We need a driverless carrier for warehouses that move heavy steel pallets between conveyor stations. Today a forklift and driver do it all shift. I have in mind a low, tape-guided vehicle with a roller top that lifts, so it can take a pallet from a station on either side and pass it on. The payload is 1,000 kg including the pallet. We supply one pallet per vehicle: 1,100 x 1,750 mm footprint, set by the stations, and a forklift with blades 150 wide and 45 thick must get under it from all four sides. Station rollers stand 390 to 440 mm above the floor. While travelling, the pallet's underside should stay below 400 mm.

Aisles allow 1,550 mm of width and 2,450 mm of length. It has to drive both ways, turn on the spot in a 3 m square crossing, and move straight sideways up to a station. I want at least 0.7 m/s loaded, on concrete with 2% slopes and hollows up to 10 mm, indoors at 10 to 35 °C. Power is 48 V to suit the site chargers, and it must last an 8-hour shift. People walk the same aisles, so design to ISO 3691-4. Our hoist takes a tonne, so keep the empty vehicle under 900 kg.

We'll build about 60 a year, and I'd like each under €22,000 to make. We're a sheet-metal and welding shop. There's about €5,000 for tooling in total, and our own mill takes parts up to 1.5 m. Anything longer goes out, so plan on one outside visit per welded frame.

## Design

## What the loads come to

I budget 700 kg for the vehicle and 110 kg for the pallet. A first sum of the parts gives nearer 790 kg for the vehicle, so I size the drive for 1,800 kg loaded.

- Lift: 1,000 kg plus about 290 kg of deck is 12.7 kN, or 6.3 kN per end.
- Travel: 540 N to accelerate at 0.3 m/s², 350 N for the 2% slope and about 320 N of rolling drag make 1.2 kN. On two wheels of 100 mm radius that is 61 N m each.
- Transfer: about 5% drag under 9.8 kN, at a roller radius of 38 mm, needs about 20 N m.

## Moving sideways in a tight aisle

| Layout | Result |
|---|---|
| Two fixed wheels, driven differentially | Turns on the spot, but cannot move sideways to a station |
| Four steered drives | Does everything, with twice the motors and gearboxes |
| **Two steered drives on a diagonal, four castors** | Does everything, and leaves two free quarters |

The drives stand 250 mm off the centre line and 500 mm from the middle, at opposite corners. The battery fills one free quarter and the electrical tray the other. Each drive steers ±100°. The bumper corners swing on a radius of √(655² + 1,109²) = 1,288 mm, a 2.58 m circle.

## Lifting a deck that is loaded at its ends

The rollers run along the vehicle, so that the pallet leaves sideways. All its weight therefore goes into the two end beams.

| Lift | Result at 1,000 kg |
|---|---|
| Scissor in the middle | The deck must carry up to 6.3 kN x 0.94 m = 5.9 kN m from each end inward, in very little height |
| Four jacks with four motors | Loads go straight down, but there are four drives to buy and keep level |
| **Four jacks on one shaft line** | Loads go straight down, with one motor and mechanical synchronism |

The cost aim settles the last choice. The jacks stand 915 mm from the middle, and the castors touch the floor 145 to 225 mm further in. The chassis then sees 6.3 x 0.225 = 1.4 kN m, and the drive springs, 190 mm inside the castors, add 2.2 x 0.19 = 0.4 kN m. The weakest section is at the side doors, which are only screwed on. There the 50 x 80 x 3 spine alone would reach about 120 MPa, and it is S355, which yields at 355 MPa; fatigue at its welds has to be worked out. Beyond the doors, skirt and corner plate are butt welded into one web.

One turn of the line lifts 1 mm. The 3.18 N m motor gives 9.5 N m after its 3:1 gearbox. With 23% efficiency assumed for jacks and gears, that lifts about 14 kN. Self-locking screws hold the load. Four 30 mm posts in bronze bushes take side forces.

## Keeping the drive wheels on the floor

Four springs of about 550 N and the unit's own weight put 2.7 kN on each drive wheel. In a 10 mm hollow the springs relax and about 2.1 kN remains. The 610 N pull then needs a friction of 0.29, which polyurethane on dry concrete should give. Travel is ±15 mm, on four guide rods per unit with bushes at 121 mm centres.

The castors are unsprung. If only two on a diagonal touch, with the load centred, each takes (17.6 − 5.4)/2 = 6.1 kN, against a rating of 800 kg.

| Axis | Needed | Available |
|---|---|---|
| Drive wheel | 61 N m | 2.39 x 40 x 0.9 = 86 N m |
| Steering | about 45 N m (estimate) | 1.27 x 40 x 5 x 0.8 = 203 N m |
| Lift | 12.7 kN | about 14 kN; jacks 4 x 10 kN |
| Rollers | 20 N m | 1.27 x 60 x 0.9 = 69 N m |

At 3,000 rpm the wheels turn at 75 rpm, which is 0.78 m/s.

## Passing the pallet across

Nine rollers stand at 146.05 mm, which is 11.5 chain pitches, so at least seven lie under the pallet while the vehicle travels. Shared evenly, that is 1.4 kN each. Even with all of that at mid-length, the 76 x 3 tube, 1,838 mm between bearings, sees 644 N m and 53 MPa. In a transfer the last roller can take most of the weight: all 9.8 kN at mid-length would give 373 MPa, over the 235 of S235. The true share must be worked out, and the tube thickened if it needs it. One motor drives two rollers, and chain loops pass the drive along. Nine motorised rollers would cost more and add nine cables.

Acetal rails guide the pallet with 10 mm each side. A stop bar on each side stands 40 mm above the rollers and drops to 10 mm below them, which keeps its screw heads 5.6 mm below. The rollers back the pallet off a bar before it moves. Docking ends with the side bumper 20 mm short of the station, and the pallet bridges the 191 mm from the last roller's axis to there.

## What a welding shop can make 60 times a year

| Pieces | Material | Process and what it asks |
|---|---|---|
| Spine, rails, members, runners | S355 tube | Sawn and welded; straight cuts, a few drilled holes |
| Base plate, skirts, deck beams, pads | S235 | Laser, welded; seats faced together afterwards |
| Aprons, chain guards, deck skirts, shrouds | DC01 | Laser and bend |
| Pans | 5052 aluminium | Laser; light to lift out |
| End covers | ABS, 3 mm | Thermoformed, trimmed; 3° draft |
| Wheel legs, floating and motor plates | S235 | Laser, then milled |
| Ring gears, steering pinions, drive wheels, line shafts | C45 | Turned; gears hobbed |
| Posts and guide rods; lift bushes | Hardened shaft steel; phosphor bronze | Turned |
| Guide blocks; guide rails | 6061 aluminium; acetal | Milled, all under 1.5 m |
| Gear covers | PA12 | Printed; no mould |
| Pallet | S235 tube and sheet | Sawn, laser and bend, welded |

Injection moulding 120 end covers a year would exceed the tooling money. One forming tool serves both ends, because the covers are identical. Chassis and deck each go out once, to have their seats faced after welding.

Motors, gearboxes, jacks, castors, chains, battery, scanners and controls are bought.

## People in the aisle

A scanner and a bumper guard each end. With friction of 0.5, braking reaches 2 x 2.7 x 0.5 / 1.8 = 1.5 m/s². Stopping takes 0.2 m plus reaction, about 0.3 m, inside a 0.7 m protective field. Stop buttons, bumpers and the safety edges under the aprons open both main contactors and let the brakes fall in.

The sides have no scanner. When steered over 2° or docking, the vehicle is held to 0.15 m/s with its sounder on. Low speed alone could still crush someone standing at a station, so each side has a pressure-sensitive bumper, 1,960 mm long, with 35 mm of give after it switches. From 0.15 m/s, 7.5 mm of braking and 19.5 mm of reaction at 0.13 s make 27 mm; 0.2 m/s would take 39 mm. At full speed and up to 2° of steering, the 300 mm that a stop takes carry the bumper's ends 300 x tan 2° x 980/500 = 21 mm sideways. In turns on the spot the corners swing 2.3 times as fast as the drive wheels, so the wheels are held to 0.065 m/s, and a quarter turn takes 14 s.

The side bumpers end where the nose rounds off, 105 mm past each end of the pallet. A leg caught beyond that, against something longer than the pallet, remains a risk to test, and the bumpers must be carried round the corners before release.

## Cables that move

The steered units and the deck have slack loops. Grommets grip those of the traction motors, the roller motor and the stop actuators at their fixed ends. Pins stop the steering at 112°, so cables cannot wind up. One hybrid cable serves each servo motor.

## Building and servicing it

1. Weld the chassis, face its seats, paint it, and add castors and floor sensors.
2. Lower in the bench-built drive units, then the coupled lift line, electrics and battery. Close the doors and snap the side bumpers into their rails.
3. Set the deck on jacks and posts. Its 14 mm holes let them find their places before the M10 screws are tightened.
4. Fit pans, rollers, chains, covers and rails.

Isolator and control fuse are reached through the right door, wheels and castors from below, and jacks with an end cover off. Each door carries the middle rail of its bumper. To free the door, the bumper is pulled out of that rail and the one beyond, and swung aside on the rail that holds its lead. Battery and drive units come out upward, after the rails, some rollers and a pan. That is slow, and it is the price of the low deck.

## Check against the brief

| Target | Verdict |
|---|---|
| 1,000 kg with pallet | To be tested; the lift motor has only about 10% in hand, so jacks and gears must be confirmed at 22% efficiency or better, or the motor must grow; the last roller's share in a transfer must be worked out too |
| Forks from four sides | Met: openings 60 high, 407 and 262 wide |
| Stations at 390 to 440 mm | Met: rollers reach 355 to 455 |
| Pallet below 400 mm | Met: 355 |
| 1,550 x 2,450 mm | Met: 1,510 x 2,218 with all bumpers |
| Both ways; turn in 3 m; move sideways | Met: scanner, bumper and tape sensor at each end; 2.58 m, as the side bumpers' ends swing on only √(755² + 980²) = 1,237 mm; ±100° steering |
| 0.7 m/s, 2% slope | Met by calculation: 0.78 m/s, with 61 of 86 N m |
| 10 mm hollows | To be tested, with the unsprung castors; the pull that rolls a loaded one out must first be worked out from the hollows' slope |
| 10 to 35 °C | Shown for the rails only: fitted at 20 °C, the acetal rails grow 1.0 mm at their outer screws by 35 °C, which 10 mm holes would only just allow; the 11 mm holes leave 1.5 mm free. How hot drives and motors get under the pans is still to be calculated |
| 48 V, 8 h | To be tested: 4.8 kWh allows 600 W on average; level travel takes 320 N x 0.78 m/s = 250 W at the wheels; lifts, transfers and standby must be added from the buyer's schedule |
| Under 900 kg empty | To be weighed: 700 budgeted, about 790 by parts |
| ISO 3691-4 | To be tested: the side bumpers need 27 of their 35 mm to stop the vehicle, and the rounded corners beyond them are bare. Under 0.5 m of room beside the vehicle counts as a hazard zone, and a 1,550 mm aisle would leave 20 mm a side: the buyer must say where people can stand clear |
| €22,000 | Not costed; one lift motor, one roller motor and shared end covers serve it; bought parts need quotes, and the welding its hours |
| €5,000 tooling | Not costed; the cover's forming tool is the main item, still to be quoted |
| One outside visit per frame | Met: chassis once, deck once |

design.py (build123d, millimetres) builds the pieces and their assembly, and ends with product, the parts list, where each made piece names the folder of its shop programs. Part 1 of 5:

FILE: design.py
"""Tape-guided pallet carrier for 1,000 kg: a lifting roller deck between two end walls, on two sprung steering wheels.

x runs across the vehicle, the front is at -y. Pieces of one end are drawn for the front, pieces of one side for the right.
"""

import functools
import math

from build123d import *


# ---------------------------------------------------------------- body
HALF_WIDTH = 690
WALL_IN, WALL_OUT = 885, 1000  # inner and outer face of an end wall
CLEARANCE = 36
SHEET = 4  # base plate, skirts, doors, lips
EDGE_BREAK = 0.3  # on the laser-cut edges that a hand meets
FLOOR = CLEARANCE + SHEET
INSIDE = HALF_WIDTH - SHEET
SKIRT_TOP = 222  # the lowered apron stands clear of the safety edge on it
DOOR_SEAM, SKIRT_SEAM, SEAM_GAP = 360, 630, 2
DOOR_TOP = 185  # unscrewed, the door drops out from behind the apron
DOOR_SCREW_Y, DOOR_SCREW_Z = 347, (105, 145)
SAFETY_EDGE = (6, 1756, 5)  # on the skirt, which the apron passes on its way down
DOOR_GRIP_Y, DOOR_GRIP_Z, DOOR_GRIP = 188, 160, (26, 24)
LIP_OUT, LIP_TOP, LIP_R = 1044, 75, 60
ROOF_T = 5
BUMPER, BUMPER_END_R = (1310, 65, 50), 10  # its top lies 17 under the plane that the scanner sweeps
CHANNEL, CHANNEL_LIP, CHANNEL_Z = (1290, 36, 12, 2), 3, 60  # length, back, legs, wall
BUMPER_FOOT = 5.5  # clears the screw heads
CHANNEL_SCREWS = [200 * k for k in range(-3, 4)]
SIDE_BUMPER_L, DOOR_CHANNEL_L, SIDE_CHANNEL = 1960, 710, (365, 970)  # one rail goes with the door, and one stands on each side of it
SIDE_SCREWS = (100, 300, 430, 590, 750, 910)  # two each in door, skirt and corner plate

# ---------------------------------------------------------------- fascia
DRAFT = 3  # for the forming tool
SLOPE = math.tan(math.radians(DRAFT))
SKIN, TRIM_GAP = 3, 0.5  # the trimmed edges stand clear of the steel
FASCIA_LOW, FASCIA_TOP, WALL_R, WALL_EDGE_R = 125, 380, 40, 12
CHEEK_IN, CHEEK_SIDE, CHEEK_OUT, CHEEK_TOP = 255, 698, 1035, 251
CHEEK_R, CHEEK_TOP_R, CHEEK_END_R = 65, 22, 8
CUP_X, CUP_Y, CUP_R, CUP_LOW, CUP_TOP, CUP_EDGE_R = 460, 1024, 35, 295, 355, 6
NOTCH_X, NOTCH_Y, NOTCH_R = 680, 954, 8  # rail and deck skirt rise through it, 4 clear: too narrow for a finger
EYE_X, EYE_Y, EYE_HOLE, EYE_TURN = 612, 973, 31, -25  # the collars seat on the top bar; lifted empty from a spreader frame, each eye takes 200 kg straight up
TOP_SCREWS, TOP_HOLE, TOP_WASHER = (-652, -480, -330, 0, 330, 480, 652), 7.5, (5.3, 15, 1.2)  # the screws are set to 1 N m, and the wide holes let the ABS grow with heat
LIGHT_IN, LIGHT_END, LIGHT_Z, LIGHT_H, LIGHT_PROUD, LIGHT_DEEP = 520, 972, 172, 15, 2, 14
LIGHT_SLOT = LIGHT_H + 0.1
PANEL, PANEL_Z, PANEL_T = (490, 110), 185, 2
WINDOW, WINDOW_R = (448, 92), 8  # behind the panel
PANEL_SCREWS = [(x, z) for z in (42, -42) for x in (-235, 235)]
COVER_TAB = (20, 6, 30)  # the lower two go into these
BUTTON_HOLE = 22.3  # IEC 60947-5-1
CONTROLS = {"start": (-95, 0), "reset": (-42, 0), "sounder": (25, 0), "main": (118, 4), "mode": (196, 25), "pendant": (196, -25)}
PEEP_HOLE = (-170, 16)

# ---------------------------------------------------------------- chassis
SIDE_RAIL = (30, 50, 3)  # box tubes: width, height, wall
END_MEMBER = (100, 80, 4)
SPINE = (50, 80, 3)
CROSS_MEMBER = (50, 50, 3)
BRACE, BRACE_ANGLE, BRACE_Y = (40, 30, 2), 33, 380
PILLAR = (30, 30, 3)
END_Y, CROSS_Y = 905, 120
END_IN, END_OUT, END_TOP = END_Y - END_MEMBER[0] / 2, END_Y + END_MEMBER[0] / 2, FLOOR + END_MEMBER[1]
RAIL_IN = INSIDE - SIDE_RAIL[0]
BAY = RAIL_IN - SPINE[0] / 2  # between spine and side rail
BAY_X = RAIL_IN - BAY / 2
TOP_BAR, TOP_BAR_MITRE = (1320, 30, 15), 30
DOOR_POST = (50, 8, 132)
EAR_IN = 636
WEB_T, WEB_H = 6, 115  # ties an eye's pillar back to the end member
CABLE_EYE, CABLE_EYE_HOLE, CABLE_EYE_RISE = (30, 50, 3), 18, 36  # holds the fixed end of a moving loop
STEERING_EYE, STOP_EYE, ROLLER_EYE_Y = (421, -90), (520, -104), -690
ANTENNA, ANTENNA_AT = (50, 18), (-320, -985)  # behind the ABS cheek
LEAD_X, LEAD_Y, LEAD_HOLE, LEAD_SLEEVE = 240, 830, 16, (13, 15.8)  # way for the leads of scanner and bumpers
CASTOR_X, CASTOR_Y, CASTOR_H, CASTOR_D, CASTOR_TRAIL, CASTOR_PLATE_T = 530, 730, 190, 150, 40, 8
CASTOR_HOLES, CASTOR_SWEEP = (105, 80), 122
PAD_T, PAD_IN, PAD_FROM, GUSSET_T = 16, 445, 660, 6
STUD_D, STUD_H, STUD_X, STUD_Y = 25, 34, (55, 535), (235, 380, 560)
STUD_HOLE, STUD_SPIGOT = 12, (11.7, 3)  # places a stud in the base plate for welding
TRAY_Z, TRAY_T = FLOOR + STUD_H, 4
SCANNER_Y, SCANNER, SCANNER_H, SCANNER_HOLES = 997, 80, 80, 60
SCANNER_BASE_H, SCANNER_HEAD, SCANNER_WINDOW, SCANNER_GAP = 34, 64, (60, 58, 76), 2  # the window: diameter, from, to
SCANNER_PLATE, SCANNER_PLATE_HOLES = (130, 80), (108, 50)
TAPE_Y, TAPE_HOLES, READER_Y, READER_HOLES = 790, 140, -20, 90
CHARGER_X, CHARGER_HOLES = -395, 130  # between the tracks of drive wheel and castors
READER_X, UNDER_T, UNDER_LEAD = 160, 14, 45

# ---------------------------------------------------------------- drive units, drawn about the steering axis
UNIT_X, UNIT_Y = 250, 500
STEER, BUMP = 100, 15  # degrees each way, mm each way
SPOT_TURN = round(math.degrees(math.atan2(UNIT_Y, UNIT_X)))  # both wheels steer so far to turn on the spot
WHEEL_D, WHEEL_W, RIM_D, WHEEL_POCKET, WHEEL_PILOT, WHEEL_PCD = 200, 75, 166, 140, 40, 62
AXLE_Z = WHEEL_D / 2
LEG_X, LEG_T, LEG_HALF, LEG_R, LEG_SCREW_Y, LEG_DOWEL_Y = 45, 20, 107, 64, (-95, -77, 77, 95), 54
LEG_EAR, LEG_ROOT_R = 25, 5  # screwed from below: turned across, leg, motor and wheel drop out through the base plate
LEG_BEVEL, LEG_BEVEL_ANGLE = 12, 30  # the ears' ends swing clear of motor plate and steering gearbox, right up to the stop pins
REDUCER_D, REDUCER_L, REDUCER_PCD, FLANGE_Z = 116, 61, 100, 67
MODULE, RING_TEETH, PINION_TEETH, BACKLASH = 2.5, 100, 20, 0.15
MESH = MODULE * (RING_TEETH + PINION_TEETH) / 2
GEAR_Z, GEAR_T, GEAR_BORE, GEAR_RECESS, PINION_T = 190, 22, 128, 2, 24
SLEW = (80, 165, 22)  # crossed roller bearing: bore, outside, width
SLEW_PITCH, SLEW_INNER_PCD, SLEW_OUTER_PCD, SLEW_HOLES = 124, 97, 148, 10
SLEW_Z = GEAR_Z + GEAR_T - GEAR_RECESS
HUB_D, HUB_T, HUB_PILOT, HUB_BORE = 114, 3, 40, 24
FLOAT_Z, FLOAT_T = SLEW_Z + SLEW[2] + HUB_T, 15
ROD_X, ROD_Y, ROD_D, ROD_SPIGOT, FLOAT_NECK = 22, 330, 20, (15, 8), 65
BUSH = (20, 25, 25)  # sintered bush: bore, outside, length; two to a rod, 121 apart
SEAT, SPRING_BAR, BLOCK_SCREW_X, SPRING_X = (130, 50, 19), (225, 40, 15), 52, 92  # a unit's two seats are faced in one plane after welding
BLOCK_Z, SPRING_BAR_Z = FLOOR + SEAT[2], FLOAT_Z - BUMP - SPRING_BAR[2]
BLOCK = (SEAT[0], SPRING_BAR[1], SPRING_BAR_Z - BLOCK_Z)
ROD_PASS, SPRING_PASS, SCREW_ACCESS, SPRING_SLEEVE = 22, 18, 20, (10.5, 16, 45)
ROD_L = FLOAT_Z + ROD_SPIGOT[1] - CLEARANCE - BUMP - 2
SPRING_WIRE, SPRING_D, SPRING_COILS, SPRING_FREE, SPRING_FITTED = 5, 40, 10, 137, 100  # 15 N/mm, 550 N each
PLUNGER_D, PLUNGER_FLANGE, PLUNGER_T = 28, 44, 6
MOTOR_PLATE_Z, MOTOR_PLATE_T, MOTOR_PILLAR_D = 174, 12, 22
MOTOR_PILLARS, PILLAR_SPIGOT = [(-165, -50), (-180, 40)], (12, 5)  # in fitted holes of both plates, they set the gears' centres
MOTOR_PILLAR_L = FLOAT_Z - MOTOR_PLATE_Z - MOTOR_PLATE_T
ANGLE_PILOT, ANGLE_PCD, ANGLE_DROP, ANGLE_NECK = 40, 54, 69, 50  # steering gearbox
OUTPUT_D, KEY, STEERING_KEY, ROLLER_KEY = 16, 5, 22, 32  # gearbox shafts and their DIN 6885 keys
ENCODER_ANGLE, ENCODER_PILOT, ENCODER_PCD, ENCODER_SHAFT = 154.8, 20, 30, 10  # seven teeth from the steering pinion
STOP_PIN_R, STOP_PIN_ANGLE, STOP_PIN = 107, 121, (16, 36)  # a like pin in the ring gear trips a sensor at 103 degrees and meets one of these at 112
LIMIT_R, LIMIT_ANGLE, LIMIT_Z, LIMIT_L, LIMIT_BOSS = 117, 106, 222, 36, (130, 141, 22)  # the sensors lie level in the gear cover
LIMIT_HOLE, NUT_SLOT, NUT_WALL = 12.5, (17.5, 4.5), 4  # a sensor's inner nut drops into a slot, and its outer nut clamps the wall before it
STOP_PIN_HOLE = STOP_PIN[0] - 0.03  # P7
COVER_T, COVER_GAP, COVER_LOW = 2.5, 3, 189  # gear cover
COVER_SCREWS = [(x, side * y) for x, y in ((60, 80), (-88, 62)) for side in (-1, 1)]
SERVO = {80: (70, 90, 5, 19, 35), 60: (50, 70, 4, 14, 30)}  # flange: pilot, bolt circle, screw, shaft, shaft length
SERVO_KEY = {80: 6, 60: 5}  # DIN 6885
SERVO_FLANGE, BRAKE_L, ENCODER_L = 8, 36, 24
TRACTION_L, STEERING_L, LIFT_L, ROLLER_MOTOR_L = 105, 85, 130, 85  # stator lengths

# ---------------------------------------------------------------- lift
LIFT = 100
JACK_X, JACK_Y, GUIDE_X, JACK_WELL, TAIL_HOLE = 382, 915, 488, 48, 36
JACK_PLATE_T, JACK_PLATE_IN, JACK_PLATE_X, END_GEARBOX_PAD = 24, 312, 530, (120, 82)  # faced in one plane after welding
JACK_Z = END_TOP + JACK_PLATE_T
JACK_BODY, JACK_FOOT, JACK_BOSS, JACK_TAIL = (85, 100, 70), (130, 78), (40, 4), (32, 108)  # 10 kN size
JACK_SCREW_D, JACK_CENTRES, WORM_D, JACK_RATIO, JACK_LEAD = 20, 32, 20, 4, 4  # Tr 20 x 4
LINE_Y, LINE_Z, LINE_D = JACK_Y - JACK_CENTRES, JACK_Z + JACK_BODY[2] / 2, 14
JACK_HOLES = [(x, y) for x in (-55, 55) for y in (2, -28)]
JACK_HEAD_HOLES, JACK_HEAD_T, FOOT_T = 48, 18, 12
BEVEL, BEVEL_HOLES = 70, (90, 58)
CENTRE_BOX, CENTRE_HOLES, CENTRE_NECK, GEARBOX_PAD = 80, (64, 104), 85, (90, 130, 19)
STUB, COUPLING, CLAMP_SCREW = 28, (36, 50), (13, 4, 17)  # shaft ends; coupling's diameter and length; its screws' seats
LONG_FROM, LONG_TO = CENTRE_BOX / 2 + STUB + 1, LINE_Y - BEVEL / 2 - STUB - 1
CROSS_FROM, CROSS_TO = BEVEL / 2 + STUB + 1, JACK_X - JACK_BODY[0] / 2 - STUB - 1
LIFT_POST_D, LIFT_POST_L = 30, 190
LIFT_BUSH_D, LIFT_BUSH_H, LIFT_BUSH_FLANGE, LIFT_BUSH_T, LIFT_BUSH_PCD = 44, 70, 78, 10, 62
UPRIGHT_X, UPRIGHT_T, FLAG_X, FLAG_T, SENSOR_Y, SENSOR_Z = -150, 8, -172, 6, 911, 140

# ---------------------------------------------------------------- deck
ROLLER_TOP, ROLLER_D, ROLLER_WALL, ROLLERS = 355, 76, 3, 9
CHAIN_PITCH, SPROCKET_TEETH, CHAIN_ROWS = 12.7, 17, (901, 920)  # 08B-1
DECK_RUN, MOTOR_RUN = 11.5, 8.5  # centre distances in pitches
ROLLER_PITCH = DECK_RUN * CHAIN_PITCH
ROLLER_Z = ROLLER_TOP - ROLLER_D / 2
ROLLER_X = [(k - ROLLERS // 2) * ROLLER_PITCH for k in range(ROLLERS)]
SPROCKET_R = CHAIN_PITCH / 2 / math.sin(math.pi / SPROCKET_TEETH)
FIRST_DRIVEN = 5  # the motor hangs between this roller and the next
DRIVE_LEAN = math.degrees(math.asin(DECK_RUN / 2 / MOTOR_RUN))
DRIVE_X = ROLLER_X[FIRST_DRIVEN] + ROLLER_PITCH / 2
DRIVE_Z = ROLLER_Z - MOTOR_RUN * CHAIN_PITCH * math.cos(math.radians(DRIVE_LEAN))
DRIVE_Y, DRIVE_PILOT, DRIVE_HOLES, DRIVE_L, DRIVE_FLANGE = 878, 60, 64, 100, (80, 13)
CHAIN_SET = 2  # the gearbox shifts so far each way to set both motor chains
BRACKET_T, BRACKET_X, BRACKET_LOW, BRACKET_LEG = 6, 63, 42, 31
BRACKET_RISE = 6  # with the deck down, the legs stand above the lift's coupling
BEARING = (20, 47, 14)  # 6204
BEAM_Y, BEAM_T, BEAM_X, BEAM_LOW, BEAM_TOP = 931, 12, 668, 250, 358
AXLE_SLOT, SLOT_LEAD, AXLE_FRONT, AXLE_REAR = 20.3, 2, 946, 941  # the axles drop into slots; a screw holds the front end, and the rear end floats
GUARD_T, GUARD_X, GUARD_Y, GUARD_LOW, GUARD_GAP, GUARD_RELIEF = 2, 628, 888, 280, 3, 30
BEAM_MID = BEAM_Y + BEAM_T / 2
TUBE_FRONT, ROLLER_GAP, CAP_FLANGE, CAP_L = 885, 5, 2, 22
TUBE_REAR = BEAM_Y - ROLLER_GAP - CAP_FLANGE
RUNNER, RUNNER_X, RUNNER_TOP, RUNNER_END = (60, 40, 4), 550, 273, 890
RUNNER_FOOT_T = 25  # carries a runner on under the chains, and leaves them 18 to sag
RUNNER_LOW = RUNNER_TOP - RUNNER[1]
PAN_BAR, PAN_T, PAN_X, PAN_Y, PAN_NOTCH = (40, 30, 3), 2, (1, 543), 886, (140, 32)  # two pans shut the chassis off under the rollers
PAN_SCREW_X, PAN_SCREW_Y = (9, 533), [425 * k for k in range(-2, 3)]
PAN_SLOT = 6.5  # the two middle screws place a pan, and the others stand in lengthwise slots
JACK_PAD_IN, JACK_PAD_OUT, JACK_PAD_W, JACK_PAD_T = 340, 510, 56, 14  # faced after welding
PAD_HOLE, PAD_WASHER = 14, (10.5, 25, 4)  # posts and jack heads find their places within 2 each way before they are screwed tight
HEAD_Z = BEAM_LOW - JACK_PAD_T
RAIL_X, RAIL_IN_Y, RAIL_OUT, RAIL_T, RAIL_LEAD, RAIL_R = 676, 885, 950, 40, (50, 16), 8  # 10 from the pallet each side, and 19 down the flat of its skid
DECK_SKIRT_T = 2  # flush under the rail, and still over 20 inside the wall at full lift, so that no gap opens
POST_XS, POST, POST_H, POST_FOOT, POST_HOLES, POST_CAP_T = (-585, -290, 585), (40, 30, 2), 146, (66, 40, 6), 50, 3
RAIL_Z, SLEEVE, RAIL_HOLE, RAIL_WASHER = BEAM_TOP + DECK_SKIRT_T + GUARD_T, (6.2, 8), 11, (6.4, 18, 1.6)  # the sleeves take the screws' load, and the acetal grows round them
POST_Y, POST_Z = RAIL_OUT - POST[0] / 2, RAIL_Z + RAIL_T + POST_FOOT[2]
POST_SLOT, POST_WINDOW, CELL_Z, CELL_HOLES = (86, 4), (60, 14), 80, 25
RAIL_SCREWS = [-655, -60, 175, 380, 655]
POST_SCREWS = [x + side * POST_HOLES / 2 for x in POST_XS for side in (-1, 1)]
STOP_X, STOP_BAR, STOP_L, STOP_LOW, STOP_ROD_Y, STOP_STROKE = 658, (40, 80, 3), 756, 315, 285, 50
STOP_ROD_D, STOP_BUSH, STOP_BUFFER = 25, (25, 28, 20), (30, 700, 12)
STOP_GUIDE, STOP_GUIDE_Z, HANGER_L = (98, 40, 20), (145, 241), 96  # two guides to a rod; the upper one stands through the apron
YOKE, YOKE_L, YOKE_Z, YOKE_PIN = (40, 20, 2), 620, 227, (6, 40)  # runs between the guides
STOP_ROD_L = STOP_LOW + STOP_BAR[1] - STOP_BAR[2] - STOP_GUIDE_Z[0]
ACTUATOR_X, ACTUATOR_Z, ACTUATOR_L, LUG_T, LUG_R, PIN_D = 620, 249, 120, 8, 12, 8
APRON_T, APRON_X, APRON_CREASE, APRON_ANGLE, APRON_R, APRON_IN = 2, 695, 231, 28, 3, 545
APRON_SEAM, APRON_END, APRON_LOW, APRON_HIGH, APRON_RAMP = 366, 878, 148, 165, 460
APRON_NOTCH = (630, 683, 48)  # round a stop guide: from x, to x, width
APRON_SCREW_X, APRON_SCREW_Y = 560, (0, 330, 410, 830)

# ---------------------------------------------------------------- battery and electrics
BATTERY, BATTERY_X, BATTERY_Y = (430, 430, 180), -295, 380
BATTERY_POCKET, BATTERY_POCKET_Y, BATTERY_BAR_D = (110, 70, 35), 150, 10  # a lifting bar lies in each
STRAP_W, STRAP_PAD, TRAY_RIM = 60, 3, 25
TRAY, TRAY_X, TRAY_Y = (580, 445), 330, -380
TRAY_TOP = TRAY_Z + TRAY_T
SERVO_DRIVE, SERVO_DRIVE_HOLES = (45, 120, 105), 132
SERVO_DRIVES = [(105 + 58 * k, -245) for k in range(6)]
CONTACTORS, CHARGE_CONTACTOR_AT, ISOLATOR_AT, CONTROL_FUSE_AT = [(480, -290), (480, -375)], (-300, 0), (582, -205), (578, -254)
BRANCH_FUSES_AT, BRAKE_RELAY_AT, POWER_HOLES = (300, -368), (240, -368), 62
CONTACTOR, ISOLATOR, CONTROL_FUSE, BRANCH_FUSES, BRAKE_RELAY, POLE_FUSE = (50, 48, 62), (54, 50, 70), (18, 50, 40), (36, 50, 70), (24, 50, 60), (28, 30)
DIN_RAIL, DIN_Y, DIN_X, DIN_HOLES = 420, -470, 270, 400
MODULES = {"controller": (160, 140, 75), "safety": (262, 45, 105), "converter": (325, 55, 105), "radio": (380, 35, 90), "terminals": (440, 78, 50)}  # x, width, height
BOARD, BOARD_AT, BOARD_LIFT, HEADER_H = (90, 150, 1.6), (560, -472), 10, 9
BOARD_HOLES, BOARD_HOLE = [(x, y) for x in (-40, 40) for y in (-70, 0, 70)], 3.2
BOARD_PLUGS = {"supply": (-20, 60), "inputs": (-35, -26), "front": (35, -46), "rear": (35, -18), "right": (35, 17), "left": (35, 41), "safety": (5, 43)}
JUNCTION, JUNCTION_X, JUNCTION_Y, JUNCTION_HOLES = (280, 44, 24), 442, 980, [(-146, -16), (146, -16)]
SOCKET, SOCKET_PITCH, SOCKET_ROWS, SOCKETS = (10, 6), 20, (10, -10), 14

# ---------------------------------------------------------------- pallet
PALLET, PALLET_X = (1100, 1750), -40
PALLET_LOW, PALLET_HIGH, PALLET_BAR = (50, 30, 2), (50, 40, 2), (20, 40, 2)
POCKET_H, PALLET_T, PALLET_BAR_Y = 60, 3, 465
SIDE_POCKET, END_POCKET, BLOCK_RETURN = (90, 500), (220, 485), 42
PALLET_SPAN = PALLET[0] - 2 * PALLET_HIGH[0]
BLOCK_LEVEL = PALLET_LOW[1]
FRAME_LEVEL = BLOCK_LEVEL + POCKET_H
SHEET_LEVEL = FRAME_LEVEL + PALLET_HIGH[1]
RIM_LEVEL = SHEET_LEVEL + PALLET_T
PERFORATION, PERFORATION_PITCH, PERFORATION_ROWS = 10, (130, 78), 21
LOCATOR_L, LOCATORS = 100, [(-420, -625), (385, -630), (-420, 315), (330, 345)]
PALLET_PIN = (20, 36)
DECK_PINS = [(-320, -625), (280, -615), (-270, 235), (230, 310)]

UP, DOWN, RIGHT, LEFT, BACK, FRONT = (0, 0, 1), (0, 0, -1), (1, 0, 0), (-1, 0, 0), (0, 1, 0), (0, -1, 0)
ON_FLOOR = (Align.CENTER, Align.CENTER, Align.MIN)
HANGING = (Align.CENTER, Align.CENTER, Align.MAX)
PITCH = {3: 0.5, 4: 0.7, 5: 0.8, 6: 1, 8: 1.25, 10: 1.5, 12: 1.75}
FREE = {3: 3.4, 4: 4.5, 5: 5.5, 6: 6.6, 8: 9, 10: 11, 12: 13.5}
SUNK_HEAD = 2.24  # ISO 10642 head over thread


# ================================================================ helpers
def aim(at, way, x_dir=None):
    """A place whose z points along way."""
    return Location(Plane(origin=at, z_dir=way, x_dir=x_dir))


def level(at, way):
    """A place whose z points along the level way, with its y up."""
    return aim(at, way, Vector(UP).cross(Vector(way)))


def corners(x, y, z, normal):
    """The four mirror places of a flat piece, drawn for +x +y and symmetric about its middle plane."""
    places = []
    for sx, sy in ((1, 1), (-1, 1), (-1, -1), (1, -1)):
        along_x, along_z = {"x": (sy, 1), "y": (sx, 1), "z": (sx, sx * sy)}[normal]
        places.append(aim((sx * x, sy * y, z), (0, 0, along_z), (along_x, 0, 0)))
    return places


def polar(r, angle):
    return r * math.cos(math.radians(angle)), r * math.sin(math.radians(angle))


def circle(d, count, start=0):
    return [polar(d / 2, start + 360 * k / count) for k in range(count)]


def grid(dx, dy):
    return [(sx * dx / 2, sy * dy / 2) for sx in (-1, 1) for sy in (-1, 1)]


def mirrored(half):
    """An outline that is symmetric about x = 0, from its right half."""
    return [*half, *((-x, y) for x, y in reversed(half))]


def steps(*rows):
    """Half section about z, from rows of (diameter, from, to)."""
    with BuildSketch(Plane.XZ) as section:
        for d, low, high in rows:
            with Locations((0, low)):
                Rectangle(d / 2, high - low, align=Align.MIN)
    return section.sketch


def rims(part, *places):
    """The round edges about z at places of (diameter, z)."""
    found = [e for e in part.edges().filter_by(GeomType.CIRCLE) if math.hypot(e.arc_center.X, e.arc_center.Y) < 1e-6]
    return [e for e in found if any(abs(2 * e.radius - d) < 1e-4 and abs(e.arc_center.Z - z) < 1e-4 for d, z in places)]


def near(sketch, *points):
    return [sketch.vertices().sort_by_distance(p)[0] for p in points]


def bent(points, t, r, plane):
    """Section of sheet of thickness t along a middle line, with bends of inside radius r."""
    line = [Vector(p) for p in points]
    normals = [(b - a).normalized().rotate(Axis.Z, 90) for a, b in zip(line, line[1:])]
    mitres = [normals[0], *((a + b) / (1 + a.dot(b)) for a, b in zip(normals, normals[1:])), normals[-1]]
    left, right = ([p + m * side * t / 2 for p, m in zip(line, mitres)] for side in (1, -1))
    with BuildSketch(plane) as section:
        Polygon(*left, *reversed(right), align=None)
        for k in range(1, len(line) - 1):
            inner, outer = (left, right) if normals[k - 1].cross(normals[k]).Z > 0 else (right, left)
            fillet(near(section, inner[k]), r)
            fillet(near(section, outer[k]), r + t)
    return section.sketch


def break_edges(blank, t):
    """Sheet of thickness t with its cut edges broken on both faces; the holes of small screws stay square."""
    with BuildPart() as sheet:
        add(blank)
        across = sheet.edges().filter_by(lambda e: abs(e.length - t) < 1e-6)
        cut = sheet.faces().filter_by(lambda f: any(e in across for e in f.edges()))
        chamfer([e for e in cut.edges() if e not in across and not (e.is_closed and 2 * e.radius < FREE[6])], EDGE_BREAK)
    return sheet.part


@functools.cache
def tapped(d, depth):
    """A blind tapped hole down from z = 0, with the drill's run and point."""
    core, drilled = (d - PITCH[d]) / 2, depth + 3 * PITCH[d]
    with BuildPart() as hole:
        with BuildSketch(Plane.XZ):
            Polygon((0, 0), (d / 2, 0), (d / 2, -depth), (core, -depth), (core, -drilled), (0, -drilled - 0.6 * core), align=None)
        revolve(axis=Axis.Z)
    return hole.part


def sunk(d, depth):
    """Countersunk clearance holes at the present places."""
    CounterSinkHole(FREE[d] / 2, SUNK_HEAD * d / 2, depth, 90)


def box_tube(size, length, mitres=(0, 0)):
    """Box tube along x about its middle; mitres turn the two cuts about z."""
    w, h, wall = size
    with BuildPart() as tube:
        with BuildSketch(Plane.YZ):
            RectangleRounded(w, h, 2 * wall)
            RectangleRounded(w - 2 * wall, h - 2 * wall, wall, mode=Mode.SUBTRACT)
        extrude(amount=length / 2 + w, both=True)
        for way, mitre in zip((-1, 1), mitres):
            split(bisect_by=Plane(origin=(way * length / 2, 0, 0), z_dir=Vector(way, 0, 0).rotate(Axis.Z, -mitre)), keep=Keep.BOTTOM)
    return tube.part


def tooth_gaps(teeth):
    """The gaps of an involute gear of 20 degrees, with a tooth on +x."""
    pitch, pressure = MODULE * teeth / 2, math.radians(20)
    base, root, tip = pitch * math.cos(pressure), pitch - 1.25 * MODULE, pitch + MODULE

    def flank(r, side=1):
        angle = math.acos(min(base / r, 1))
        half = (math.pi * MODULE / 2 + BACKLASH) / (2 * pitch) + math.tan(angle) - angle - math.tan(pressure) + pressure
        return polar(r, side * math.degrees(half))

    low, past = max(base, root + 0.2), tip + 0.3
    with BuildSketch() as gap:
        with BuildLine():
            for side in (-1, 1):
                ThreePointArc(flank(low, side), flank(pitch, side), flank(past, side))
            Polyline(flank(low, -1), (root, -flank(low)[1]), (root, flank(low)[1]), flank(low))
            Line(flank(past, -1), flank(past))
        make_face()
    with BuildSketch() as gaps:
        with PolarLocations(0, teeth, 180 / teeth):
            add(gap.sketch)
    return gaps.sketch


# ================================================================ chassis
TAPE_SCREWS = [(side * TAPE_HOLES / 2, -TAPE_Y) for side in (-1, 1)]
UNDER_SCREWS = [(READER_X + side * READER_HOLES / 2, READER_Y) for side in (-1, 1)] + [(CHARGER_X, side * CHARGER_HOLES / 2) for side in (-1, 1)]
CHARGE_CONTACTOR_SCREWS = [(CHARGE_CONTACTOR_AT[0], CHARGE_CONTACTOR_AT[1] + side * POWER_HOLES / 2) for side in (-1, 1)]
BATTERY_STUDS = [(-x, y) for x in STUD_X for y in STUD_Y]
TRAY_STUDS = [(x, -y) for x in STUD_X for y in STUD_Y[::2]]
RODS, BLOCK_SCREWS, SPRINGS = (grid(2 * x, 2 * ROD_Y) for x in (ROD_X, BLOCK_SCREW_X, SPRING_X))


def make_base_plate_blank():
    with BuildPart() as plate:
        with BuildSketch():
            RectangleRounded(2 * INSIDE, 2 * (LIP_OUT - SHEET), LIP_R)
            with GridLocations(2 * CASTOR_X, 2 * CASTOR_Y, 2, 2):
                Circle(CASTOR_SWEEP, mode=Mode.SUBTRACT)
            with Locations((READER_X, READER_Y), (CHARGER_X, 0)):
                Circle(LEAD_HOLE / 2 + 4, mode=Mode.SUBTRACT)
            with PolarLocations(0, 2):
                with Locations((-UNIT_X, -UNIT_Y)):
                    RectangleRounded(260, 480, 60, mode=Mode.SUBTRACT)  # the steered wheel turns here
                    for d, places in ((ROD_PASS, RODS), (FREE[12], BLOCK_SCREWS)):
                        with Locations(*places):
                            Circle(d / 2, mode=Mode.SUBTRACT)
                with Locations((-JACK_X, -JACK_Y), (JACK_X, -JACK_Y)):
                    Circle(TAIL_HOLE / 2, mode=Mode.SUBTRACT)
                with Locations((420, -245), (200, -480)):
                    RectangleRounded(190, 130, 20, mode=Mode.SUBTRACT)  # cooling air
                with Locations(*TAPE_SCREWS):
                    Circle(4 / 2, mode=Mode.SUBTRACT)
                with Locations((UNDER_LEAD, -TAPE_Y)):
                    Circle(LEAD_HOLE / 2, mode=Mode.SUBTRACT)
                with Locations((0, -SCANNER_Y)):
                    with Locations((0, SCANNER / 2 + SCANNER_GAP)):
                        RectangleRounded(SCANNER + 2 * SCANNER_GAP, 2 * SCANNER, 4, align=(Align.CENTER, Align.MAX), mode=Mode.SUBTRACT)
                    with Locations(*grid(*SCANNER_PLATE_HOLES)):
                        Circle(4 / 2, mode=Mode.SUBTRACT)
            with Locations(*UNDER_SCREWS, *CHARGE_CONTACTOR_SCREWS):
                Circle(4 / 2, mode=Mode.SUBTRACT)
            with Locations(*BATTERY_STUDS, *TRAY_STUDS):
                Circle(STUD_HOLE / 2, mode=Mode.SUBTRACT)
        extrude(amount=SHEET)
    return plate.part


def make_base_plate():
    return break_edges(make_base_plate_blank(), SHEET)


def make_scanner_bracket():
    with BuildPart() as bracket:
        with BuildSketch():
            RectangleRounded(*SCANNER_PLATE, 6)
            with Locations(*grid(SCANNER_HOLES, SCANNER_HOLES), *grid(*SCANNER_PLATE_HOLES)):
                Circle(FREE[4] / 2, mode=Mode.SUBTRACT)
        extrude(amount=-SHEET)
    return bracket.part


def make_side_rail():
    with BuildPart() as rail:
        add(box_tube(SIDE_RAIL, 2 * END_IN))
        with Locations(aim((-LEAD_Y, 0, CHANNEL_Z - FLOOR - SIDE_RAIL[1] / 2), FRONT)):
            Hole(LEAD_HOLE / 2)
    return rail.part


def make_spine():
    return box_tube(SPINE, 2 * END_IN)


def make_cross_member():
    return box_tube(CROSS_MEMBER, BAY)


BRACE_L = BAY / math.cos(math.radians(BRACE_ANGLE))


def make_brace():
    return box_tube(BRACE, BRACE_L, (-BRACE_ANGLE, -BRACE_ANGLE))


def make_end_member():
    with BuildPart() as member:
        add(box_tube(END_MEMBER, 2 * INSIDE))
        with Locations(*((side * x, END_Y - JACK_Y, END_MEMBER[1] / 2) for side in (-1, 1) for x in (JACK_X, GUIDE_X))):
            Hole(JACK_WELL / 2, 2 * END_MEMBER[2])  # wells for the jacks' tails and the lift posts
        with Locations(*(aim((side * JACK_X, END_Y - JACK_Y, -END_MEMBER[1] / 2), DOWN) for side in (-1, 1))):
            Hole(TAIL_HOLE / 2, 2 * END_MEMBER[2])
        with Locations(aim((LEAD_X, 0, CHANNEL_Z - FLOOR - END_MEMBER[1] / 2), FRONT)):
            Hole(LEAD_HOLE / 2)
    return member.part


def make_corner_plate_blank():
    with BuildPart() as plate:
        with BuildSketch(Plane.YZ):
            Polygon((0, CLEARANCE), (END_OUT - SKIRT_SEAM, CLEARANCE), (END_OUT - SKIRT_SEAM, END_TOP), (WALL_IN - SKIRT_SEAM, END_TOP), (WALL_IN - SKIRT_SEAM, SKIRT_TOP), (0, SKIRT_TOP), align=None)
            with Locations(*((y - SKIRT_SEAM, CHANNEL_Z) for y in SIDE_SCREWS[4:])):
                Circle(4 / 2, mode=Mode.SUBTRACT)
            with Locations((LEAD_Y - SKIRT_SEAM, CHANNEL_Z)):
                Circle(LEAD_HOLE / 2, mode=Mode.SUBTRACT)
        extrude(amount=SHEET / 2, both=True)
    return plate.part


def make_corner_plate():
    return break_edges(make_corner_plate_blank(), SHEET)


def make_skirt_blank():
    with BuildPart() as skirt:
        with BuildSketch(Plane.YZ):
            Rectangle(SKIRT_SEAM - DOOR_SEAM, SKIRT_TOP - CLEARANCE, align=Align.MIN)
            with Locations(*((y - DOOR_SEAM, CHANNEL_Z - CLEARANCE) for y in SIDE_SCREWS[2:4])):
                Circle(4 / 2, mode=Mode.SUBTRACT)
        extrude(amount=SHEET / 2, both=True)
    return skirt.part


def make_skirt():
    return break_edges(make_skirt_blank(), SHEET)


def make_side_door_blank():
    with BuildPart() as door:
        with BuildSketch(Plane.YZ):
            with Locations((0, (DOOR_TOP + CLEARANCE) / 2)):
                RectangleRounded(2 * (DOOR_SEAM - SEAM_GAP), DOOR_TOP - CLEARANCE, 2)
            with Locations((-DOOR_GRIP_Y, DOOR_GRIP_Z), (DOOR_GRIP_Y, DOOR_GRIP_Z)):
                RectangleRounded(*DOOR_GRIP, 6, mode=Mode.SUBTRACT)
            with Locations(*((side * y, CHANNEL_Z) for side in (-1, 1) for y in SIDE_SCREWS[:2])):
                Circle(4 / 2, mode=Mode.SUBTRACT)
            with Locations(*((side * DOOR_SCREW_Y, z) for side in (-1, 1) for z in DOOR_SCREW_Z)):
                Circle(FREE[5] / 2, mode=Mode.SUBTRACT)
        extrude(amount=SHEET)
    return door.part


def make_side_door():
    return break_edges(make_side_door_blank(), SHEET)


def make_door_lintel():
    with BuildPart() as lintel:
        Box(SHEET, 2 * (DOOR_SEAM - SEAM_GAP), SKIRT_TOP - DOOR_TOP - SEAM_GAP, align=(Align.MIN, Align.CENTER, Align.MAX))
    return lintel.part


def make_door_post():
    with BuildPart() as post:
        with BuildSketch(Plane.YZ):
            with Locations((0, FLOOR + SIDE_RAIL[1])):
                Rectangle(DOOR_POST[0], DOOR_POST[2], align=(Align.CENTER, Align.MIN))
            with Locations(*((DOOR_SCREW_Y - DOOR_SEAM, z) for z in DOOR_SCREW_Z)):
                Circle(5 / 2, mode=Mode.SUBTRACT)
        extrude(amount=DOOR_POST[1] / 2, both=True)
    return post.part


def make_gusset():
    with BuildPart() as gusset:
        with BuildSketch(Plane.XZ):
            Polygon((0, 0), (0, CASTOR_H - END_TOP), (PAD_IN - INSIDE, CASTOR_H - END_TOP), (PAD_IN - INSIDE - 15, 15), (PAD_IN - INSIDE - 15, 0), align=None)
        extrude(amount=GUSSET_T / 2, both=True)
    return gusset.part


GUSSET_Y = END_IN + 2 * END_MEMBER[2]  # on the flat of the end member's top


def make_castor_pad():
    x0, x1, y0, y1 = PAD_IN - CASTOR_X, INSIDE - CASTOR_X, PAD_FROM - CASTOR_Y, GUSSET_Y + GUSSET_T - CASTOR_Y
    with BuildPart() as pad:
        with BuildSketch() as outline:
            Polygon((x0, y0), (x1, y0), (x1, y1), (x0, y1), align=None)
            fillet(near(outline, (x0, y0)), 12)
            with Locations(*grid(*CASTOR_HOLES)):
                Circle(12 / 2, mode=Mode.SUBTRACT)
        extrude(amount=PAD_T / 2, both=True)
    return pad.part


BUSH_SCREWS, PAD_THREAD = circle(LIFT_BUSH_PCD, 3, -90), 15


def make_jack_plate():
    """Carries a jack, over the origin, and its lift bush."""
    inner, outer, bush = JACK_Y - GUSSET_Y - GUSSET_T - 1, JACK_Y - END_OUT, GUIDE_X - JACK_X
    with BuildPart() as plate:
        with BuildSketch():
            with Locations((JACK_PLATE_IN - JACK_X, outer)):
                Rectangle(JACK_PLATE_X - JACK_PLATE_IN, inner - outer, align=Align.MIN)
            with Locations((0, 0), (bush, 0)):
                Circle(JACK_WELL / 2, mode=Mode.SUBTRACT)
        extrude(amount=JACK_PLATE_T)
        for d, x, places in ((8, 0, JACK_HOLES), (6, bush, BUSH_SCREWS)):
            with Locations((x, 0, JACK_PLATE_T)), Locations(*places):
                add(tapped(d, PAD_THREAD), mode=Mode.SUBTRACT)
    return plate.part


def make_mirrored_jack_plate():
    with BuildPart() as plate:
        add(make_jack_plate())
        mirror(about=Plane.YZ, mode=Mode.REPLACE)
    return plate.part


def make_end_gearbox_pad():
    with BuildPart() as pad:
        with BuildSketch():
            RectangleRounded(*END_GEARBOX_PAD, 6)
        extrude(amount=JACK_PLATE_T)
        with Locations((0, 0, JACK_PLATE_T)), Locations(*grid(*BEVEL_HOLES)):
            add(tapped(8, PAD_THREAD), mode=Mode.SUBTRACT)
    return pad.part


def make_gearbox_pad():
    with BuildPart() as pad:
        with BuildSketch():
            RectangleRounded(*GEARBOX_PAD[:2], 6)
            with Locations(*grid(*CENTRE_HOLES)):
                Circle(8 / 2, mode=Mode.SUBTRACT)
        extrude(amount=GEARBOX_PAD[2])
    return pad.part


def make_block_seat():
    with BuildPart() as seat:
        Box(*SEAT, align=HANGING)
        for d, x in ((ROD_PASS, ROD_X), (12, BLOCK_SCREW_X)):
            with GridLocations(2 * x, 0, 2, 1):
                Hole(d / 2)
    return seat.part


def make_ear_blank():
    top = FASCIA_TOP - END_TOP
    with BuildPart() as ear:
        with BuildSketch(Plane.XZ) as outline:
            Polygon((EAR_IN - INSIDE, 0), (0, 0), (0, SKIRT_TOP - END_TOP), (SHEET, SKIRT_TOP - END_TOP), (SHEET, top), (EAR_IN - INSIDE, top), align=None)
            fillet(near(outline, (SHEET, top)), WALL_EDGE_R)
        extrude(amount=SHEET / 2, both=True)
    return ear.part


def make_ear():
    with BuildPart() as ear:
        add(make_ear_blank())
        chamfer(ear.faces().filter_by(Plane.XZ).edges(), EDGE_BREAK)
    return ear.part


def make_nose_band_blank():
    x, y = HALF_WIDTH - SHEET / 2, END_OUT - LIP_OUT + SHEET / 2
    with BuildPart() as band:
        extrude(bent(mirrored([(x, y), (x, 0)][::-1]), SHEET, LIP_R, Plane.XY), LIP_TOP - CLEARANCE)
        with Locations(*(aim((at, y, CHANNEL_Z - CLEARANCE), FRONT) for at in CHANNEL_SCREWS)):
            Hole(4 / 2, SHEET)
        with Locations(aim((LEAD_X, y, CHANNEL_Z - CLEARANCE), FRONT)):
            Hole(LEAD_HOLE / 2, SHEET)
    return band.part


def make_nose_band():
    return break_edges(make_nose_band_blank(), SHEET)


def make_lip_plate():
    depth = LIP_OUT - SHEET - END_OUT
    with BuildPart() as plate:
        with BuildSketch() as outline:
            Rectangle(2 * INSIDE, depth, align=(Align.CENTER, Align.MAX))
            fillet(outline.vertices().group_by(Axis.Y)[0], LIP_R)
            with Locations((0, END_OUT - SCANNER_Y)):
                Circle(SCANNER_HEAD / 2 + SCANNER_GAP, mode=Mode.SUBTRACT)
        extrude(amount=-SHEET)
    return plate.part


CHEEK_FRONT_X = CHEEK_SIDE - SLOPE * (CHEEK_OUT - WALL_IN)


def make_slot_roof_blank():
    visor, half_visor, wing = SCANNER_Y + SCANNER_HEAD / 2 + SCANNER_GAP, SCANNER_HEAD / 2 + 5, JACK_PLATE_X + 2
    half = [(wing, END_OUT), (wing, WALL_IN + 1), (CHEEK_SIDE, WALL_IN + 1), (CHEEK_FRONT_X, CHEEK_OUT), (CHEEK_IN, CHEEK_OUT), (CHEEK_IN, WALL_OUT), (half_visor + 15, WALL_OUT), (half_visor, visor)]
    with BuildPart() as roof:
        with BuildSketch() as outline:
            Polygon(*mirrored([(x, END_OUT - y) for x, y in half]), align=None)
            for x, y, r in ((CHEEK_FRONT_X, CHEEK_OUT, CHEEK_R), (CHEEK_IN, CHEEK_OUT, CHEEK_END_R), (half_visor, visor, 15)):
                fillet(near(outline, (x, END_OUT - y), (-x, END_OUT - y)), r)
            with Locations(*((JUNCTION_X + x, END_OUT - JUNCTION_Y + y) for x, y in JUNCTION_HOLES)):
                Circle(4 / 2, mode=Mode.SUBTRACT)
        extrude(amount=ROOF_T)
    return roof.part


def make_slot_roof():
    return break_edges(make_slot_roof_blank(), ROOF_T)


WALL_TOP = Pos(0, -EYE_Y, FASCIA_TOP - SLOPE * (EYE_Y - WALL_IN)) * Rot(DRAFT, 0, 0)  # the fascia's top, between the eyes
PILLAR_L = WALL_TOP.position.Z - (SKIN + TOP_BAR[2]) / math.cos(math.radians(DRAFT)) - FASCIA_LOW


def make_pillar():
    return box_tube(PILLAR, PILLAR_L, (0, DRAFT))


def make_pillar_web():
    inner, outer = EYE_Y - PILLAR[0] / 2 - WALL_IN, EYE_Y + PILLAR[0] / 2 - WALL_IN
    with BuildPart() as web:
        with BuildSketch(Plane.YZ):
            Polygon((2, 0), (outer, 0), (outer, WEB_H), (inner, WEB_H), (2, 40), align=None)
        extrude(amount=WEB_T / 2, both=True)
    return web.part


def make_cover_tab():
    with BuildPart() as tab:
        Box(*COVER_TAB, align=(Align.CENTER, Align.MIN, Align.MIN))
        with Locations(aim((0, 0, PANEL_Z + PANEL_SCREWS[-1][1] - FASCIA_LOW), FRONT)):
            Hole(4 / 2)
    return tab.part


def make_cable_eye():
    """The origin is in its hole; its foot is toward -y."""
    width, height, thickness = CABLE_EYE
    with BuildPart() as eye:
        with BuildSketch() as outline:
            with Locations((0, -CABLE_EYE_RISE)):
                Rectangle(width, height, align=(Align.CENTER, Align.MIN))
            fillet(outline.vertices().group_by(Axis.Y)[-1], 5)
            Circle(CABLE_EYE_HOLE / 2, mode=Mode.SUBTRACT)
            Rectangle(13, height, align=(Align.CENTER, Align.MIN), mode=Mode.SUBTRACT)  # a cable with its plugs on is laid in here
        extrude(amount=thickness / 2, both=True)
    return eye.part


def make_top_bar():
    length, width, thickness = TOP_BAR
    with BuildPart() as bar:
        with BuildSketch():
            Trapezoid(length + width * math.tan(math.radians(TOP_BAR_MITRE)), width, 90 - TOP_BAR_MITRE, rotation=180)
        extrude(amount=-thickness)
        with Locations((-EYE_X, 0), (EYE_X, 0)):
            Hole(12 / 2)
        with Locations(*((x, 0) for x in TOP_SCREWS)):
            Hole(5 / 2)
    return bar.part


def make_tray_stud():
    spigot, end = STUD_SPIGOT[0], -STUD_H - STUD_SPIGOT[1]
    with BuildPart() as stud:
        revolve(steps((STUD_D, -STUD_H, 0), (spigot, end, -STUD_H)), Axis.Z)
        chamfer(rims(stud, (STUD_D, 0), (STUD_D, -STUD_H), (spigot, end)), 0.5)
        add(tapped(8, 18), mode=Mode.SUBTRACT)
    return stud.part


def make_sensor_upright():
    with BuildPart() as upright:
        with BuildSketch(Plane.YZ) as outline:
            Rectangle(28, SENSOR_Z + LIFT + 15 - END_TOP, align=(Align.CENTER, Align.MIN))
            fillet(outline.vertices().group_by(Axis.Y)[-1], 6)
            with Locations((0, SENSOR_Z - END_TOP), (0, SENSOR_Z + LIFT - END_TOP)):
                Circle(12 / 2, mode=Mode.SUBTRACT)
        extrude(amount=UPRIGHT_T / 2, both=True)
    return upright.part


# ================================================================ covers
def sloped(z, y, way=1):
    """A plane through height z at distance y from the middle, which leans by the draft."""
    return Plane(origin=(0, -y, z), x_dir=RIGHT, z_dir=(0, -way * SLOPE, 1))


@functools.cache
def fascia_body(inset=0, past=0):
    """Wall, cheeks and button cups as one solid, smaller by inset, and longer by past at its two open sides."""
    past -= TRIM_GAP
    rim, low = past - WALL_IN, FASCIA_LOW - past
    with BuildPart() as wall:
        with BuildSketch(Plane.XY.offset(low)) as plan:
            Polygon(*mirrored([(HALF_WIDTH - inset + SLOPE * past, rim), (HALF_WIDTH - inset - SLOPE * (WALL_OUT - inset - WALL_IN), inset - WALL_OUT)]), align=None)
            fillet(plan.vertices().group_by(Axis.Y)[0], WALL_R - inset)
        extrude(amount=FASCIA_TOP)
        split(bisect_by=sloped(FASCIA_TOP - inset, WALL_IN), keep=Keep.BOTTOM)
        fillet([e for e in wall.faces().sort_by(Axis.Z)[-1].edges() if e.center().Y < rim - 1], WALL_EDGE_R - inset)
    with BuildPart() as cheek:
        nose = inset - CHEEK_OUT
        with BuildSketch(Plane.XY.offset(low)) as plan:
            Polygon((CHEEK_IN + inset, nose), (CHEEK_FRONT_X - inset + SLOPE * inset, nose), (CHEEK_SIDE - inset + SLOPE * past, rim), (CHEEK_IN + inset - SLOPE * (rim - nose), rim), align=None)
            fillet(near(plan, (CHEEK_SIDE, nose)), CHEEK_R - inset)
        extrude(amount=CHEEK_TOP)
        split(bisect_by=sloped(CHEEK_TOP - inset, WALL_IN), keep=Keep.BOTTOM)
        fillet([e for e in cheek.faces().sort_by(Axis.Z)[-1].edges() if e.center().Y < rim - 1 and e.center().X > CHEEK_IN + 15], CHEEK_TOP_R - inset)
        fillet([e for e in cheek.faces().sort_by(Axis.X)[0].edges() if e.center().Y < rim - 1 and e.center().Z > low + 1], CHEEK_END_R - inset)
    with BuildPart() as cup:
        with BuildSketch(Plane.XY.offset(CHEEK_TOP)):
            with BuildLine():
                bow = CenterArc((CUP_X, -CUP_Y), CUP_R - inset, 180 + DRAFT, 180 - 2 * DRAFT)
                Polyline(bow @ 0, bow @ 0 + Vector(-SLOPE, 1) * 40, bow @ 1 + Vector(SLOPE, 1) * 40, bow @ 1)
            make_face()
        extrude(amount=FASCIA_TOP - CHEEK_TOP)
        split(bisect_by=sloped(CUP_TOP - inset, CUP_Y), keep=Keep.BOTTOM)
        split(bisect_by=sloped(CUP_LOW + inset, CUP_Y, -1), keep=Keep.TOP)
        flats = cup.faces().sort_by(Axis.Z)
        fillet([e for e in flats[0].edges() + flats[-1].edges() if e.center().Y < 5 - WALL_OUT], CUP_EDGE_R - inset)
    with BuildPart() as body:
        add([cheek.part, cup.part])
        mirror(about=Plane.YZ)
        add(wall.part)
    return body.part


CUPS = [Pos(side * CUP_X, -CUP_Y, CUP_TOP) * Rot(DRAFT, 0, 0) for side in (-1, 1)]
LIGHT_SLOT_IN, LIGHT_SLOT_L, LIGHT_SLOT_R = LIGHT_IN - 7, 220, 6.5


def make_fascia():
    with BuildPart() as fascia:
        add(fascia_body())
        add(fascia_body(SKIN, 10), mode=Mode.SUBTRACT)
        with BuildSketch(Plane.XY.offset(FASCIA_TOP - 15)):
            with Locations((0, -WALL_IN)):
                RectangleRounded(2 * NOTCH_X, 2 * (NOTCH_Y - WALL_IN), NOTCH_R)
        extrude(amount=20, mode=Mode.SUBTRACT)
        with BuildSketch(Plane.XZ.offset(LIGHT_END)):
            with Locations((0, PANEL_Z)):
                RectangleRounded(*WINDOW, WINDOW_R)
                with Locations(*PANEL_SCREWS):
                    Circle(FREE[4] / 2)
            with Locations(*((side * (LIGHT_SLOT_IN + LIGHT_SLOT_L / 2), LIGHT_Z) for side in (-1, 1))):
                RectangleRounded(LIGHT_SLOT_L, LIGHT_SLOT, LIGHT_SLOT_R)
        extrude(amount=CHEEK_OUT + 1 - LIGHT_END, mode=Mode.SUBTRACT)
        with Locations(*CUPS):
            Hole(BUTTON_HOLE / 2, 2 * SKIN)
        with Locations(WALL_TOP):
            with Locations((-EYE_X, 0), (EYE_X, 0)):
                Hole(EYE_HOLE / 2, 2 * SKIN)
            with Locations(*((x, 0) for x in TOP_SCREWS)):
                Hole(TOP_HOLE / 2, 2 * SKIN)
    return fascia.part


def make_panel_blank(controls):
    with BuildPart() as panel:
        with BuildSketch():
            RectangleRounded(*PANEL, 4)
            with Locations(*PANEL_SCREWS):
                Circle(FREE[4] / 2, mode=Mode.SUBTRACT)
            if controls:
                with Locations(*CONTROLS.values()):
                    Circle(BUTTON_HOLE / 2, mode=Mode.SUBTRACT)
                with Locations(PEEP_HOLE):
                    Circle(6, mode=Mode.SUBTRACT)
        extrude(amount=PANEL_T)
    return panel.part


def make_control_panel():
    return break_edges(make_panel_blank(controls=True), PANEL_T)


def make_rear_panel():
    return break_edges(make_panel_blank(controls=False), PANEL_T)

def make_light_lens():
    """Wraps the cheek's corner; the origin is at its inner end on the cheek's face."""
    with BuildPart() as lens:
        with BuildSketch():
            for grow, mode in ((LIGHT_PROUD, Mode.ADD), (-LIGHT_DEEP, Mode.SUBTRACT)):
                with BuildSketch(mode=Mode.PRIVATE) as cheek:
                    x, depth = CHEEK_FRONT_X - LIGHT_IN + grow, CHEEK_OUT - LIGHT_END - 0.5
                    Polygon((0, -grow), (x, -grow), (x + SLOPE * 100, 100), (0, 100), align=None)
                    fillet(near(cheek, (x, -grow)), CHEEK_R + grow)
                add(cheek.sketch, mode=mode)
            split(bisect_by=Plane.XZ.offset(-depth))
        extrude(amount=LIGHT_H / 2, both=True)
    return lens.part


def channel_section():
    """A C rail, whose lips hold the bumper's foot."""
    _, back, legs, wall = CHANNEL
    inside, lip = back / 2 - wall, back / 2 - wall - CHANNEL_LIP
    return mirrored([(back / 2, 0), (back / 2, legs), (lip, legs), (lip, legs - wall), (inside, legs - wall), (inside, wall)])


def make_channel(length, screws, leads):
    with BuildPart() as channel:
        with BuildSketch(Plane.YZ):
            Polygon(*channel_section(), align=None)
        extrude(amount=length / 2, both=True)
        with Locations(*((x, 0) for x in screws)):
            Hole(FREE[4] / 2)
        for x in leads:
            with Locations((x, 0)):
                Hole(LEAD_HOLE / 2)
    return channel.part


def make_bumper_channel():
    return make_channel(CHANNEL[0], CHANNEL_SCREWS, [LEAD_X])


def make_door_channel():
    return make_channel(DOOR_CHANNEL_L, [side * y for side in (-1, 1) for y in SIDE_SCREWS[:2]], [])


def make_side_channel():
    start, end = SIDE_CHANNEL
    middle = (start + end) / 2
    return make_channel(end - start, [y - middle for y in SIDE_SCREWS[2:]], [LEAD_Y - middle])


# ================================================================ drive unit
ENCODER_AT = polar(MESH, ENCODER_ANGLE)
STOP_PINS = [polar(STOP_PIN_R, side * STOP_PIN_ANGLE) for side in (-1, 1)]
LIMITS = [Rot(0, 0, side * LIMIT_ANGLE) * level((0, 0, LIMIT_Z), RIGHT) for side in (-1, 1)]
LEG_MID = LEG_X + LEG_T / 2


def make_floating_plate():
    end = [(FLOAT_NECK, 170), (FLOAT_NECK, ROD_Y - 55), (SPRING_X + 18, ROD_Y - 20), (SPRING_X + 18, ROD_Y + 20)]
    half = [(85, 70), *mirrored(end), (-196, 58)]
    with BuildPart() as plate:
        with BuildSketch() as outline:
            Polygon(*half, *((x, -y) for x, y in reversed(half)), align=None)
            fillet(outline.vertices(), 12)
            for d, places in ((HUB_PILOT, [(0, 0)]), (SCREW_ACCESS, BLOCK_SCREWS), (ROD_SPIGOT[0], RODS), (PILLAR_SPIGOT[0], MOTOR_PILLARS), (4, COVER_SCREWS), (STOP_PIN_HOLE, STOP_PINS)):
                with Locations(*places):
                    Circle(d / 2, mode=Mode.SUBTRACT)
        extrude(amount=FLOAT_T)
        for d, places in ((5, circle(SLEW_INNER_PCD, SLEW_HOLES)), (8, MOTOR_PILLARS), (10, RODS + SPRINGS)):  # nothing stands up toward the pan
            with Locations(*((x, y, FLOAT_T) for x, y in places)):
                sunk(d, FLOAT_T)
    return plate.part


def make_gear_cover():
    """Hangs under the floating plate, and keeps dirt and cables out of the gears."""
    gears = (((0, 0), RING_TEETH), ((-MESH, 0), PINION_TEETH), (ENCODER_AT, PINION_TEETH))
    with BuildPart() as cover:
        for room, top, mode in ((COVER_GAP + COVER_T, 0, Mode.ADD), (COVER_GAP, -COVER_T, Mode.SUBTRACT)):
            with BuildSketch(Plane.XY.offset(top)):
                for centre, teeth in gears:
                    with Locations(centre):
                        Circle(MODULE * (teeth + 2) / 2 + room)
            extrude(amount=COVER_LOW - FLOAT_Z, mode=mode)
        for d, places in ((SLEW[1] + 2 * COVER_GAP, [(0, 0)]), (FREE[4], COVER_SCREWS), (STOP_PIN[0] + 1.5, STOP_PINS)):
            with Locations(*places):
                Hole(d / 2, COVER_T)
        inner, outer, width = LIMIT_BOSS
        with Locations(*(Pos(0, 0, -FLOAT_Z) * place * Pos(0, 0, outer) for place in LIMITS)):
            Box(width, 2 * (FLOAT_Z - LIMIT_Z), outer - inner, align=HANGING)
            Hole(LIMIT_HOLE / 2, outer - inner)
        with BuildSketch(*(Plane(Pos(0, 0, -FLOAT_Z) * place * Pos(0, 0, outer - NUT_WALL)) for place in LIMITS)):
            RegularPolygon(NUT_SLOT[0] / 2, 6, major_radius=False, rotation=30)
            Rectangle(NUT_SLOT[0], FLOAT_Z - LIMIT_Z, align=(Align.CENTER, Align.MIN))
        extrude(amount=-NUT_SLOT[1], mode=Mode.SUBTRACT)
    return cover.part


def make_guide_block():
    with BuildPart() as block:
        Box(*BLOCK, align=ON_FLOOR)
        for d, x in ((BUSH[1], ROD_X), (FREE[12], BLOCK_SCREW_X)):
            with GridLocations(2 * x, 0, 2, 1):
                Hole(d / 2)
    return block.part


def make_spring_bar():
    """Lies on a guide block; the springs push up under its ends, and it stops the travel both ways."""
    with BuildPart() as bar:
        Box(*SPRING_BAR, align=ON_FLOOR)
        for d, x in ((ROD_PASS, ROD_X), (FREE[12], BLOCK_SCREW_X), (SPRING_PASS, SPRING_X)):
            with GridLocations(2 * x, 0, 2, 1):
                Hole(d / 2)
    return bar.part


RUNNING = 0.05  # taken off a rod that slides in a bush


def make_guide_rod():
    shank, spigot = ROD_D - RUNNING, ROD_SPIGOT[0] - 0.02
    with BuildPart() as rod:
        revolve(steps((shank, -ROD_L, -ROD_SPIGOT[1]), (spigot, -ROD_L, 0)), Axis.Z)
        chamfer(rims(rod, (shank, -ROD_L), (spigot, 0)), 0.5)
        add(tapped(10, 26), mode=Mode.SUBTRACT)
    return rod.part


def make_spring_plunger():
    length = SPRING_FITTED - BUMP
    with BuildPart() as plunger:
        revolve(steps((PLUNGER_D, -length, 0), (PLUNGER_FLANGE, -length - PLUNGER_T, -length)), Axis.Z)
        chamfer(rims(plunger, (PLUNGER_D, 0), (PLUNGER_FLANGE, -length - PLUNGER_T)), 0.5)
        add(tapped(10, 33), mode=Mode.SUBTRACT)
    return plunger.part


def make_suspension_spring():
    with BuildPart() as spring:
        Cylinder(SPRING_D / 2, SPRING_FITTED, align=ON_FLOOR)
        Hole(SPRING_D / 2 - SPRING_WIRE)
    return spring.part


def make_bearing_hub():
    seat, pilot = SLEW[0] - 0.02, HUB_PILOT - 0.02
    with BuildPart() as hub:
        revolve(steps((seat, -10, 0), (HUB_D, 0, HUB_T), (pilot, HUB_T, HUB_T + 8)), Axis.Z)
        Hole(HUB_BORE / 2)
        chamfer(rims(hub, (seat, -10), (pilot, HUB_T + 8)), 1)
        with Locations(*circle(SLEW_INNER_PCD, SLEW_HOLES)):
            Hole(FREE[5] / 2)
    return hub.part


def make_ring_gear_blank():
    with BuildPart() as blank:
        Cylinder(MODULE * (RING_TEETH + 2) / 2, GEAR_T, align=ON_FLOOR)
        revolve(steps((GEAR_BORE, 0, GEAR_T), (SLEW[1], GEAR_T - GEAR_RECESS, GEAR_T)), Axis.Z, mode=Mode.SUBTRACT)
        chamfer(rims(blank, (SLEW[1], GEAR_T), (GEAR_BORE, 0)), 0.5)
    return blank.part
